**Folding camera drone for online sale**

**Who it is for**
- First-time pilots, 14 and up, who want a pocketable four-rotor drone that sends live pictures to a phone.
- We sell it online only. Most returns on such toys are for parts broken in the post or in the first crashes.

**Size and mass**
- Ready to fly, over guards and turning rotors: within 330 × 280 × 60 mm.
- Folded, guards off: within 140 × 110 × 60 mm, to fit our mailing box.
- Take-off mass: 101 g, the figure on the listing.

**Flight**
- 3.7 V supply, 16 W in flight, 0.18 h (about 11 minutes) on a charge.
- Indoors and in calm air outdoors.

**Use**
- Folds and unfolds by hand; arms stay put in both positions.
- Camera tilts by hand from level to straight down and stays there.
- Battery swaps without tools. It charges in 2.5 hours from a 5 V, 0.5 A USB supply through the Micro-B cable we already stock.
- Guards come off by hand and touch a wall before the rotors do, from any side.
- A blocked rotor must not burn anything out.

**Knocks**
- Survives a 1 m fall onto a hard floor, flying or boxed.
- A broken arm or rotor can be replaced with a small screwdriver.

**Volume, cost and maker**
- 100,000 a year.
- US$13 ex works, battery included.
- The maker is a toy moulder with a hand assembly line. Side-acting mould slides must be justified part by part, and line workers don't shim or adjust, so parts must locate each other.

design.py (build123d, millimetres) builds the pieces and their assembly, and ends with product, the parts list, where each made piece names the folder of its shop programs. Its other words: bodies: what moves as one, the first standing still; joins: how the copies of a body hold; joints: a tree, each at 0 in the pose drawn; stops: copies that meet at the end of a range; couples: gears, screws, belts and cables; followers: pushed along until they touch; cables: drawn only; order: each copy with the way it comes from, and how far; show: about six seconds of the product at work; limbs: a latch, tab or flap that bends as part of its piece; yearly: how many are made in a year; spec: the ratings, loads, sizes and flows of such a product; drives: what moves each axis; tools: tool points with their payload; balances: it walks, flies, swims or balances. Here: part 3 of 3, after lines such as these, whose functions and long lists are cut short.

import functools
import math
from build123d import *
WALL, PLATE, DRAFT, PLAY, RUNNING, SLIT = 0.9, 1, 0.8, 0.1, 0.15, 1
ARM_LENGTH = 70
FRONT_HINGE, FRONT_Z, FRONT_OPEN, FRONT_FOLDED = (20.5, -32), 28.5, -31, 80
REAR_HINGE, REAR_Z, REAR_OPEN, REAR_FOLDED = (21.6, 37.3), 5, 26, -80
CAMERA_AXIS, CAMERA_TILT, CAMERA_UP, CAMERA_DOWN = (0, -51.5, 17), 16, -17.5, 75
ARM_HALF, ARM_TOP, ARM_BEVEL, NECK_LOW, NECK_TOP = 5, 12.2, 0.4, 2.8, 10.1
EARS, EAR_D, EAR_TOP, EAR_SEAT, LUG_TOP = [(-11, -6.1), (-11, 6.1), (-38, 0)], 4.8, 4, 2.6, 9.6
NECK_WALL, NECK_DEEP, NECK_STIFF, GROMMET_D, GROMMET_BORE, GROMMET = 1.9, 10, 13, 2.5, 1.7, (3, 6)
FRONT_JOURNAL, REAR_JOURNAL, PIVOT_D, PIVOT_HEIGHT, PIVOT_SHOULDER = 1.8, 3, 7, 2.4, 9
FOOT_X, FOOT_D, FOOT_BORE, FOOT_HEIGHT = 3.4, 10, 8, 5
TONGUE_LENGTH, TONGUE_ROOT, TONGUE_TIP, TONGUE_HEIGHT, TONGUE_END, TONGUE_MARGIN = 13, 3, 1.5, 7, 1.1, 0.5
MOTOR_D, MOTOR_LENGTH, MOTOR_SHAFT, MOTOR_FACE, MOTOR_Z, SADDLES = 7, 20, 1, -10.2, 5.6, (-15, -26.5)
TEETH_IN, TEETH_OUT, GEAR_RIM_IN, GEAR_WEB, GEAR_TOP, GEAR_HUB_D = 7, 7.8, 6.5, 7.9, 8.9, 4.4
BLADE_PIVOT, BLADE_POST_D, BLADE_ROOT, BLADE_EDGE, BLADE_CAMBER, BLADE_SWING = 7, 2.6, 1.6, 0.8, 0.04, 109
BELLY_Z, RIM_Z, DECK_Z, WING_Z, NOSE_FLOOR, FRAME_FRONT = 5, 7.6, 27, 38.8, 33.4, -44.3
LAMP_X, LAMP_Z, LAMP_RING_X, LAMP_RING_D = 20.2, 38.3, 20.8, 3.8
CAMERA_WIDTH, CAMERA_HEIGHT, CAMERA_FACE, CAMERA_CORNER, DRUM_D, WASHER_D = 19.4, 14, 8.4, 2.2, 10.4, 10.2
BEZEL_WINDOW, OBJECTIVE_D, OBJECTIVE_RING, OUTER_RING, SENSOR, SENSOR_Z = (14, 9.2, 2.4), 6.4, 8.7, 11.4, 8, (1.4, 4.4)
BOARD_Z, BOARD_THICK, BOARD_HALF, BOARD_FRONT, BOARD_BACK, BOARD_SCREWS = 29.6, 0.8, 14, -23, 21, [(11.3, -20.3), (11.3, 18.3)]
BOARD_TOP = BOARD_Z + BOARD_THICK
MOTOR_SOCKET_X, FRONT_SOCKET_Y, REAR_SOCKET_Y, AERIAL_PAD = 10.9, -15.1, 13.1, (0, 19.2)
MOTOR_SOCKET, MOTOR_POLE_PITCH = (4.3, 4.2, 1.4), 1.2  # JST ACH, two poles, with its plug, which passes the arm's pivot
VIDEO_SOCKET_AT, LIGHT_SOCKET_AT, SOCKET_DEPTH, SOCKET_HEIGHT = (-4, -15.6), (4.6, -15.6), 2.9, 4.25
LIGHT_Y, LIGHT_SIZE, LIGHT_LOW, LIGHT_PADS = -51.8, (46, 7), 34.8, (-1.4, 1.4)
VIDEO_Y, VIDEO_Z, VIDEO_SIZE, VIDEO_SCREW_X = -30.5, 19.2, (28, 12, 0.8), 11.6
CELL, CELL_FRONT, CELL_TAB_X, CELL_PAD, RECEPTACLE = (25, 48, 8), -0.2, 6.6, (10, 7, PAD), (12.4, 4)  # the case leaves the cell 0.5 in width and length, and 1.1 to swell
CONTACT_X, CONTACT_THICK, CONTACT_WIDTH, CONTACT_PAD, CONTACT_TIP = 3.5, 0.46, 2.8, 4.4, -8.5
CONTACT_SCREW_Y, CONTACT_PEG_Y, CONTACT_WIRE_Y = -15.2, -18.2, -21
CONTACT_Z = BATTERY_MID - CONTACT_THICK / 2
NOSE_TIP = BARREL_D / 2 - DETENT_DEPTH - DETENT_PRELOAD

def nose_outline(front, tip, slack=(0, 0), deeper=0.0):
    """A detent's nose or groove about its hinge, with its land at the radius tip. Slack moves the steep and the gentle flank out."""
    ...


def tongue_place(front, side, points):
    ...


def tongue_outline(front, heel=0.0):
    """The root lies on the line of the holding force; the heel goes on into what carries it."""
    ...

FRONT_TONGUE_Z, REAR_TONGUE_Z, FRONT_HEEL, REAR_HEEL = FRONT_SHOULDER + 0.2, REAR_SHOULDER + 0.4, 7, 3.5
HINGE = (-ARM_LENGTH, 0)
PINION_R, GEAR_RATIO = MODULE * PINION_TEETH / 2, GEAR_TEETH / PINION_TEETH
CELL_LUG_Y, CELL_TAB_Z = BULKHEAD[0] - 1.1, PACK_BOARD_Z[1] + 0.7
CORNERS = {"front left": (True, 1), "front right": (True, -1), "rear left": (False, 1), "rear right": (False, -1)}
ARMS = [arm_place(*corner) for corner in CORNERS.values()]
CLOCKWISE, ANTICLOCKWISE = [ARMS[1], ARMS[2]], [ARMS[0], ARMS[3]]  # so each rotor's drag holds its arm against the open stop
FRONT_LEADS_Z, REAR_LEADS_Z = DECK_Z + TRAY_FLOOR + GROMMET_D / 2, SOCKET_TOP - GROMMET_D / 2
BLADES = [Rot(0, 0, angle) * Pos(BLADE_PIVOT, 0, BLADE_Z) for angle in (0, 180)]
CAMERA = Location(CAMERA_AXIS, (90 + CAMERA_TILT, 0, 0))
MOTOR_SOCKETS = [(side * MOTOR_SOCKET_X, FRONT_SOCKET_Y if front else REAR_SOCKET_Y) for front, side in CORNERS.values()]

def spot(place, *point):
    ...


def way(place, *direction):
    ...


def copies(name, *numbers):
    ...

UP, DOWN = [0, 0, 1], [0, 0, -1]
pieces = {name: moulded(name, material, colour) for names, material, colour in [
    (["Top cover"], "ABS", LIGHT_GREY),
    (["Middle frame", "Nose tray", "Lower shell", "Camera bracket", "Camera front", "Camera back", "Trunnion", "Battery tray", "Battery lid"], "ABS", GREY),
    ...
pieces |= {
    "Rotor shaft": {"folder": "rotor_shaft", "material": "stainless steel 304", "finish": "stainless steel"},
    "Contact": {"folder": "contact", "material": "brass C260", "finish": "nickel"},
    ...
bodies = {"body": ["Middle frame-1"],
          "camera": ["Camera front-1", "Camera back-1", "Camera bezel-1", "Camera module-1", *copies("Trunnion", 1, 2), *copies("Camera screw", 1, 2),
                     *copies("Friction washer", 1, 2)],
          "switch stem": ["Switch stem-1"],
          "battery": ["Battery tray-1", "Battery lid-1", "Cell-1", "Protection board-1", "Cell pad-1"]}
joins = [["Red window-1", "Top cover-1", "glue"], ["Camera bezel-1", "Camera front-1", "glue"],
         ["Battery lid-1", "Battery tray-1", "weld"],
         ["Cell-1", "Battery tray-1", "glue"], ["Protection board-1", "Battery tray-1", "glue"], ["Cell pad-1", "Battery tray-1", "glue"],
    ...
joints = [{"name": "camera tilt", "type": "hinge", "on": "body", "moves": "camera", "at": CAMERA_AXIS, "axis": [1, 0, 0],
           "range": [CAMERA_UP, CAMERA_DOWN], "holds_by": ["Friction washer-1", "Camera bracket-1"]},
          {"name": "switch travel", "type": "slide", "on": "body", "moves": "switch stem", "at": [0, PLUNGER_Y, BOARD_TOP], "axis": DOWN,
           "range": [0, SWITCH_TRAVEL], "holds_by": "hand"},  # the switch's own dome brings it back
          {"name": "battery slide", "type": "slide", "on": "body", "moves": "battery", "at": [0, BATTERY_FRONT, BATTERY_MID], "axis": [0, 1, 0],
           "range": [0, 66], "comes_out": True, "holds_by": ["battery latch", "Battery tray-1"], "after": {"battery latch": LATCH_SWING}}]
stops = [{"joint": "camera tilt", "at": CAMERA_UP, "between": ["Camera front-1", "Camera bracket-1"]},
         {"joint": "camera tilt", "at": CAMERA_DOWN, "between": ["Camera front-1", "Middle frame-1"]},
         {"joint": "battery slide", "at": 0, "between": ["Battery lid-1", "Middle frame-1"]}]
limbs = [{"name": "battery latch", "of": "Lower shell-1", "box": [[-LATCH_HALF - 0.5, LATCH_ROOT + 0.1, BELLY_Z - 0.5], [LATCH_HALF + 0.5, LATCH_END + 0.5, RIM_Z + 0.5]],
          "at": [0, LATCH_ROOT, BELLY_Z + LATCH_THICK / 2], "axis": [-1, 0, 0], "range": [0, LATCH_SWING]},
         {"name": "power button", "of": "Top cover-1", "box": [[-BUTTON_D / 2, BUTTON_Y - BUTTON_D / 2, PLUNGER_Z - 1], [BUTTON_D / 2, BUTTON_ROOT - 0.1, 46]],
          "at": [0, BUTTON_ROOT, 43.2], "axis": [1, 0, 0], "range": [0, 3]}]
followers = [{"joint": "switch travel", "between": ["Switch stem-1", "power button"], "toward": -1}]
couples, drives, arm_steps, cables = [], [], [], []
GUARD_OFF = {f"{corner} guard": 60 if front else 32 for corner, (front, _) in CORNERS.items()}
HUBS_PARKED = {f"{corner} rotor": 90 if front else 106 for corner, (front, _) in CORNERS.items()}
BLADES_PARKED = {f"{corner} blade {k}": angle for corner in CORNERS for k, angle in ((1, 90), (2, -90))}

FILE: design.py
# Supply: the cell gives 3.7 V, 4.2 A in hover and 8.5 A at full throttle, through its protection board (which is its fuse), the two contacts and two 20 AWG wires to the
# flight board (J1, J2). Pulling the battery cuts everything. The board's regulator gives 3.0 V, 60 mA, to controller, gyro, barometer and radio.
# Charging: out of the drone, from USB 5 V 0.5 A at the socket in the battery's side, to 4.2 V in about two hours; its lamp shows through the lid.
# Motors: 3.7 V, switched by Q1 to Q4, over two 28 AWG leads through the arm, its pivot and a grommet to a keyed plug (J5 to J8). There are no brakes or encoders.
# Two are bought clockwise (red and blue leads) and two anticlockwise (white and black); red or white is plus, on pin 1 of each plug.
# In hover each takes 1.3 A, and its rotor 3.3 mN m at 6000 rpm; on a full cell at most 2 A and 5.4 mN m at 7700 rpm, for 47 g of thrust.
# A blocked motor would take 5.1 A. Each side's two motors return through a 5 milliohm shunt (R19, R21) that the controller reads:
# it starts them on a ramp, and stops all four when a side takes over 4.5 A times its mean throttle for 0.2 s.
# Video module: 3.7 V, 0.2 A switched by Q5, and a serial line, over a four-wire lead from J3 (1 red plus, 2 black ground, 3 yellow TX, 4 white RX); it feeds the camera over the ribbon.
# Light board: 3.7 V, 50 mA, switched by Q7, over a two-wire lead from J4 (1 red plus, 2 black minus). The power button wakes the controller, and stops the motors.
for n, ((corner, (front, side)), place) in enumerate(zip(CORNERS.items(), ARMS), 1):
    hinge, opened, folded = (FRONT_HINGE, FRONT_OPEN, FRONT_FOLDED) if front else (REAR_HINGE, REAR_OPEN, REAR_FOLDED)
    clockwise_rotor = place in CLOCKWISE
    arm, cover = f"{corner.capitalize()} arm-1", f"Front arm cover-{n}" if front else f"Rear arm cover-{n - 2}"
    blade_copies = copies("Clockwise blade" if clockwise_rotor else "Anticlockwise blade", *((1, 2) if front else (3, 4)))
    upper_bush, lower_bush = copies("Bush", 2 * n - 1, 2 * n)
    arm_screws, legs = copies("Arm screw", *range(4 * n - 3, 4 * n + 1)), copies("Leg", n) if front else []
    can, pad, rotor, pinion, gear, shaft, hub, cap, hub_screw, guard = (f"{name}-{n}" for name in (
        "Motor can", "Motor pad", "Motor rotor", "Pinion", "Crown gear", "Rotor shaft", "Hub", "Hub cap", "Hub screw", "Guard"))
    seat, sprung, travel = ("Nose tray-1", "Nose tray-1", folded - opened) if front else ("Middle frame-1", "Lower shell-1", opened - folded)
    bodies |= {f"{corner} arm": [arm, cover, upper_bush, lower_bush, can, pad, *arm_screws, *legs], f"{corner} guard": [guard],
               f"{corner} rotor": [gear, shaft, hub, cap, hub_screw], f"{corner} motor": [rotor, pinion],
               **{f"{corner} blade {k}": [blade] for k, blade in enumerate(blade_copies, 1)}}
    joins += [[upper_bush, arm, "press"], [lower_bush, cover, "press"],  # each bush is also shut in between its shoulder and the gear
              [gear, shaft, "press"], [hub, shaft, "press"],  # the gear on its knurl, the hub on the flat
              [pad, cover, "glue"], *[[leg, cover, "glue"] for leg in legs]]
    rear = corner.replace("front", "rear")
    parked = {name: value for name, value in (GUARD_OFF | HUBS_PARKED | BLADES_PARKED).items() if corner.split()[1] in name}
    turning = DOWN if clockwise_rotor else UP
    joints += [
        {"name": f"{corner} fold", "type": "hinge", "on": "body", "moves": f"{corner} arm", "at": spot(place, *HINGE, 6), "axis": [0, 0, side if front else -side],
         "range": [0, travel], "lifted": True, "holds_by": [f"{corner} detent", arm], "after": parked | ({f"{rear} fold": REAR_OPEN - REAR_FOLDED} if front else {})},
        {"name": f"{corner} guard", "type": "slide", "on": f"{corner} arm", "moves": f"{corner} guard", "at": spot(place, FOOT_X, 0, 0), "axis": DOWN,
         "range": [0, GUARD_OFF[f"{corner} guard"]], "comes_out": True, "lifted": True, "holds_by": [guard, cover]},
        {"name": f"{corner} rotor", "type": "hinge", "on": f"{corner} arm", "moves": f"{corner} rotor", "at": spot(place, 0, 0, GEAR_WEB), "axis": turning},
        {"name": f"{corner} motor", "type": "hinge", "on": f"{corner} arm", "moves": f"{corner} motor", "at": spot(place, MOTOR_FACE, 0, MOTOR_Z),
         "axis": way(place, -1 if clockwise_rotor else 1, 0, 0)},
        *[{"name": f"{corner} blade {k}", "type": "hinge", "on": f"{corner} rotor", "moves": f"{corner} blade {k}", "at": spot(place * blade, 0, 0, 0), "axis": turning,
           "range": [-BLADE_SWING, BLADE_SWING], "holds_by": "load"} for k, blade in enumerate(BLADES, 1)]]
    stops += [{"joint": f"{corner} fold", "at": at, "between": [arm, seat]} for at in (0, travel)]
    low = FRONT_TONGUE_Z if front else REAR_TONGUE_Z
    root, tongue = (tongue_place(front, side, points) for points in (tongue_outline(front)[2:4], tongue_outline(front) + nose_outline(front, NOSE_TIP)))
    xs, ys = zip(*tongue)
    x0, x1 = sorted((side * (min(map(abs, xs)) - PLAY), side * (hinge[0] - PIVOT_D / 2 - PLAY)))
    limbs.append({"name": f"{corner} detent", "of": sprung, "axis": [0, 0, side], "range": [0, 4],
                  "box": [[x0, max(y for _, y in root) + PLAY, low - 0.05], [x1, max(ys) + PLAY, low + TONGUE_HEIGHT + PLAY]],
                  "at": [*[(a + b) / 2 for a, b in zip(*root)], low + TONGUE_HEIGHT / 2]})
    followers.append({"joint": f"{corner} detent", "between": [f"{corner} detent", arm], "toward": -1})
    couples.append({"follows": f"{corner} motor", "drive": f"{corner} rotor", "ratio": GEAR_RATIO, "between": [pinion, gear]})
    drives.append({"joint": f"{corner} rotor", "by": [can, rotor], "rated": 0.004, "peak": 0.0067, "speed": 46200, "brake": False})
    arm_steps.append({"group": corner, "steps": [
        {"put": [arm]}, {"put": [upper_bush], "from": DOWN, "travel": 16},
        {"group": f"{corner} gear", "steps": [{"put": [gear]}, {"put": [shaft], "from": UP, "travel": 12}]}, {"put": [f"@{corner} gear"], "from": DOWN, "travel": 20},
        {"put": [hub], "from": UP, "travel": 8},  # pressed while the shaft's lower end stands on an anvil
        {"put": [can, rotor, pinion], "from": DOWN, "travel": 14},
        {"group": f"{corner} cover", "steps": [{"put": [cover]}, *[{"put": [part], "from": UP, "travel": 6} for part in (lower_bush, pad)]]},
        {"put": [f"@{corner} cover"], "from": DOWN, "travel": 10},
        {"put": arm_screws, "from": DOWN, "travel": 15}, *[{"put": [leg], "from": DOWN, "travel": 8} for leg in legs],
        {"put": blade_copies, "from": UP, "travel": 8}, {"put": [cap], "from": UP, "travel": 6}, {"put": [hub_screw], "from": UP, "travel": 8}]})
    x, y, z = side * hinge[0], hinge[1], place.position.Z
    inward, back = [-side, 0, 0], way(place, -1, 0, 0)
    plug_x, plug_y, plug_z = MOTOR_SOCKET_X + MOTOR_SOCKET[0] / 2, MOTOR_SOCKETS[n - 1][1], BOARD_TOP + MOTOR_SOCKET[2] / 2
    for lane, colour in zip((-side, side), ("red", "blue") if clockwise_rotor else ("white", "black")):
        level, beside, pole = 6.4, 0.45 * lane, MOTOR_POLE_PITCH / 2 * lane
        along = [[f"{corner} arm", spot(place, u, v, h), back] for u, v, h in (
            (MOTOR_FACE - MOTOR_LENGTH, 1.5 * lane, MOTOR_Z), (EARS[2][0], 2.9 * lane, level), (-50, 0.8 * lane, level), (3.2 - ARM_LENGTH, beside, level))]
        if front:
            onward = [["body", [x, y + beside, z + 3.4], DOWN], ["body", [x - side * GROMMET[0], y + beside, FRONT_LEADS_Z], inward],
                      ["body", [side * 12, y + beside, FRONT_LEADS_Z], inward], ["body", [side * (8.2 + beside), -27, BOARD_TOP + 0.6], [0, 0.7, 0.7]],
                      ["body", [side * (12.4 - beside), plug_y - 2.5 + pole, plug_z + 5.6], [side * 0.85, 0.5, 0]],
                      ["body", [side * (plug_x + 2.6), plug_y - 0.5 + pole, plug_z + 2.7], [0, 0.2, -1]]]
        else:
            onward = [["body", [x, y + beside, z + NECK_TOP], UP], ["body", [x, y + beside, z + NECK_TOP + 3], UP],
                      *[["body", [x - side * along_x, y + beside, REAR_LEADS_Z], inward] for along_x in GROMMET],
                      ["body", [side * (11 - beside), 31, DECK_Z - 0.5], [0, -0.5, 0.85]], ["body", [side * (16 - beside), 22, plug_z], [0, -1, 0]],
                      ["body", [side * (16 - beside), plug_y + 3, plug_z], [0, -1, 0]]]
        cables.append({"d": 0.7, "finish": f"{colour} plastic", "through": [*along, *onward, ["body", [side * plug_x, plug_y + pole, plug_z], inward]]})

PLUG_TOP = BOARD_TOP + SOCKET_HEIGHT + 1.2
cables += [
    *[{"d": 1.3, "finish": f"{colour} plastic", "through": [["body", [side * CONTACT_X, CONTACT_WIRE_Y, z], UP] for z in (CONTACT_Z + CONTACT_THICK, BOARD_Z)]}
      for side, colour in ((1, "red"), (-1, "black"))],
    *[{"d": 1.2, "finish": "nickel", "through": [["battery", [side * CELL_TAB_X, y, CELL_TAB_Z], [0, -1, 0]] for y in (CELL_FRONT, CELL_LUG_Y)]}
      for side in (1, -1)],
    *[{"d": 0.6, "finish": f"{colour} plastic", "through": [
        ["body", [VIDEO_SOCKET_AT[0] + dx, VIDEO_SOCKET_AT[1], PLUG_TOP], UP], ["body", [VIDEO_SOCKET_AT[0] + dx, -19.5, PLUG_TOP + 3], [0, -1, 0]],
        ["body", [VIDEO_SOCKET_AT[0] + dx, -25.2, BOARD_TOP + 1], DOWN], ["body", [VIDEO_SOCKET_AT[0] + dx, VIDEO_Y + 4.8, VIDEO_Z + VIDEO_SIZE[2] + 2.9], DOWN]]}
      for dx, colour in ((1.5, "red"), (0.5, "black"), (-0.5, "yellow"), (-1.5, "white"))],
    *[{"d": 0.6, "finish": f"{colour} plastic", "through": [
        ["body", [LIGHT_SOCKET_AT[0] + dx, LIGHT_SOCKET_AT[1], PLUG_TOP], UP], ["body", [LIGHT_SOCKET_AT[0] + dx, -19.5, PLUG_TOP + rise], [0, -1, 0]],
        ["body", [pad, -39, LAMP_Z], [0, -1, 0]], ["body", [pad, LIGHT_Y, LAMP_Z - 2.2], [0, -1, 0]]]}
      for dx, rise, pad, colour in zip((0.5, -0.5), (4, 3), LIGHT_PADS, ("red", "black"))],
    {"d": 0.3, "finish": "orange plastic", "through": [
        ["camera", spot(CAMERA, 0, 0, SENSOR_Z[0]), way(CAMERA, 0, 0, -1)], ["camera", spot(CAMERA, 0, 0, -5.8), way(CAMERA, 0, 0, -1)],
        *[["body", [0, FRAME_FRONT + dy, z], heading] for dy, z, heading in ((2.6, 17, DOWN), (2.6, 11.4, DOWN), (4.3, 9.7, [0, 1, 0]), (6, 11.4, UP), (6, 16.8, UP))],
        ["body", [0, VIDEO_Y - 6, VIDEO_Z - 0.6], [0, 1, 0]]]},
    {"d": 0.6, "finish": "white plastic", "through": [  # the aerial, a quarter wave long, with a free end
        ["body", [*AERIAL_PAD, BOARD_TOP], UP], ["body", [0, AERIAL_PAD[1] + 2.5, BOARD_TOP + 2.5], [0, 1, 0]], ["body", [0, 48, DECK_Z + 0.3], [0, 1, 0]]]},
]

sight = way(CAMERA, 0, 0, 1)
behind = way(CAMERA, 0, 0, -1)
order = [
    {"put": ["Middle frame-1"]},
    {"put": [*copies("Contact", 1, 2), "Video module-1"], "from": DOWN, "travel": 20}, {"put": copies("Inner screw", 1, 2, 3, 4), "from": DOWN, "travel": 20},
    {"group": "nose", "steps": [
        {"put": ["Nose tray-1"]}, {"put": ["Camera bracket-1"], "from": DOWN, "travel": 10}, {"put": copies("Bracket screw", 1, 2), "from": UP, "travel": 14},
        {"group": "lights", "steps": [{"put": ["Light board-1"]}, {"put": copies("Lamp", 1, 2), "from": [0, -1, 0], "travel": 6}]},
        {"put": ["@lights"], "from": UP, "travel": 10}, {"put": ["Nose lens-1"], "path": [[0, 0, 10]]}]},
    {"put": ["@nose"], "from": UP, "travel": 22},
    {"group": "camera", "steps": [
        {"put": ["Camera front-1"]}, {"put": ["Camera bezel-1"], "from": sight, "travel": 5}, {"put": ["Camera module-1"], "from": behind, "travel": 12},
        {"put": ["Camera back-1"], "from": behind, "travel": 6}, {"put": copies("Camera screw", 1, 2), "from": behind, "travel": 14},
        {"put": ["Friction washer-1"], "from": [1, 0, 0], "travel": 4}, {"put": ["Friction washer-2"], "from": [-1, 0, 0], "travel": 4}]},
    {"put": ["@camera"], "from": DOWN, "travel": 20},  # its ribbon is plugged in through the open belly
    {"put": ["Trunnion-1"], "from": [1, 0, 0], "travel": 10}, {"put": ["Trunnion-2"], "from": [-1, 0, 0], "travel": 10},
    {"group": "flight controller", "steps": [
        {"put": ["Flight board-1"]}, {"put": ["Switch-1", "Switch stem-1"], "from": UP, "travel": 5},
        {"put": ["Barometer-1", "Video socket-1", "Light socket-1", *copies("Motor socket", 1, 2, 3, 4)], "from": UP, "travel": 5}, {"put": ["Sensor foam-1"], "from": UP, "travel": 5}]},
    {"put": ["@flight controller"], "from": UP, "travel": 14}, {"put": copies("Board screw", 1, 2, 3, 4), "from": UP, "travel": 14},
    {"put": copies("Lead grommet", 3, 4), "from": DOWN, "travel": 16},
    *arm_steps[2:], {"put": ["@rear left"], "from": DOWN, "travel": 24}, {"put": ["@rear right"], "from": DOWN, "travel": 24},
    {"put": ["Lower shell-1"], "from": DOWN, "travel": 16}, {"put": copies("Belly screw", 1, 2, 3, 4, 5, 6), "from": DOWN, "travel": 16},
    {"put": copies("Lead grommet", 1, 2), "from": UP, "travel": 14},
    *arm_steps[:2], {"put": ["@front left"], "from": UP, "travel": 45}, {"put": ["@front right"], "from": UP, "travel": 45},
    {"group": "canopy", "steps": [{"put": ["Top cover-1"]}, {"put": ["Red window-1"], "from": DOWN, "travel": 18}]},
    {"put": ["@canopy"], "from": UP, "travel": 20},  # last of the shells, once all plugs are pressed into the flight board from above
    {"put": copies("Cover screw", 1, 2, 3, 4, 5, 6), "from": DOWN, "travel": 30},
    {"group": "battery", "steps": [
        {"put": ["Battery tray-1"]}, {"put": ["Cell pad-1"], "from": [0, 1, 0], "travel": 5},
        *[{"put": [part], "from": UP, "travel": 10} for part in ("Protection board-1", "Cell-1")], {"put": ["Battery lid-1"], "from": UP, "travel": 8}]},
    {"put": ["@battery"], "from": [0, 1, 0], "travel": 66},
    {"put": copies("Guard", 1, 2, 3, 4), "from": DOWN, "travel": 36},
]

product = {
    "name": "Folding camera quadcopter", "yearly": 100000, "balances": True,
    "pieces": pieces, "bodies": bodies, "joins": joins, "joints": joints, "stops": stops, "limbs": limbs, "followers": followers,
    "couples": couples, "drives": drives, "cables": cables, "order": order,
    "tools": [{"on": "Camera module-1", "at": spot(CAMERA, 0, 0, CAMERA_FACE), "payload_kg": 0}],
    "show": [{"move": {"power button": 3}, "seconds": 0.2},
             {"move": {"power button": 0, "camera tilt": CAMERA_UP}, "light": True, "seconds": 0.5},
             {"move": dict.fromkeys(HUBS_PARKED, 1080) | {"camera tilt": CAMERA_DOWN}, "seconds": 1.6, "steady": True},
             {"move": {name: 2160 + angle for name, angle in HUBS_PARKED.items()} | {"camera tilt": 0}, "seconds": 1.6, "steady": True},
             {"move": GUARD_OFF | BLADES_PARKED, "seconds": 0.7},
             {"move": {f"rear {side} fold": REAR_OPEN - REAR_FOLDED for side in ("left", "right")}, "seconds": 1.1},
             {"move": {f"front {side} fold": FRONT_FOLDED - FRONT_OPEN for side in ("left", "right")}, "seconds": 1.1}],
    "spec": {"size": [295, 220, 55], "grams": 101, "volts": 3.7, "watts": 16, "run_hours": 0.18},
}
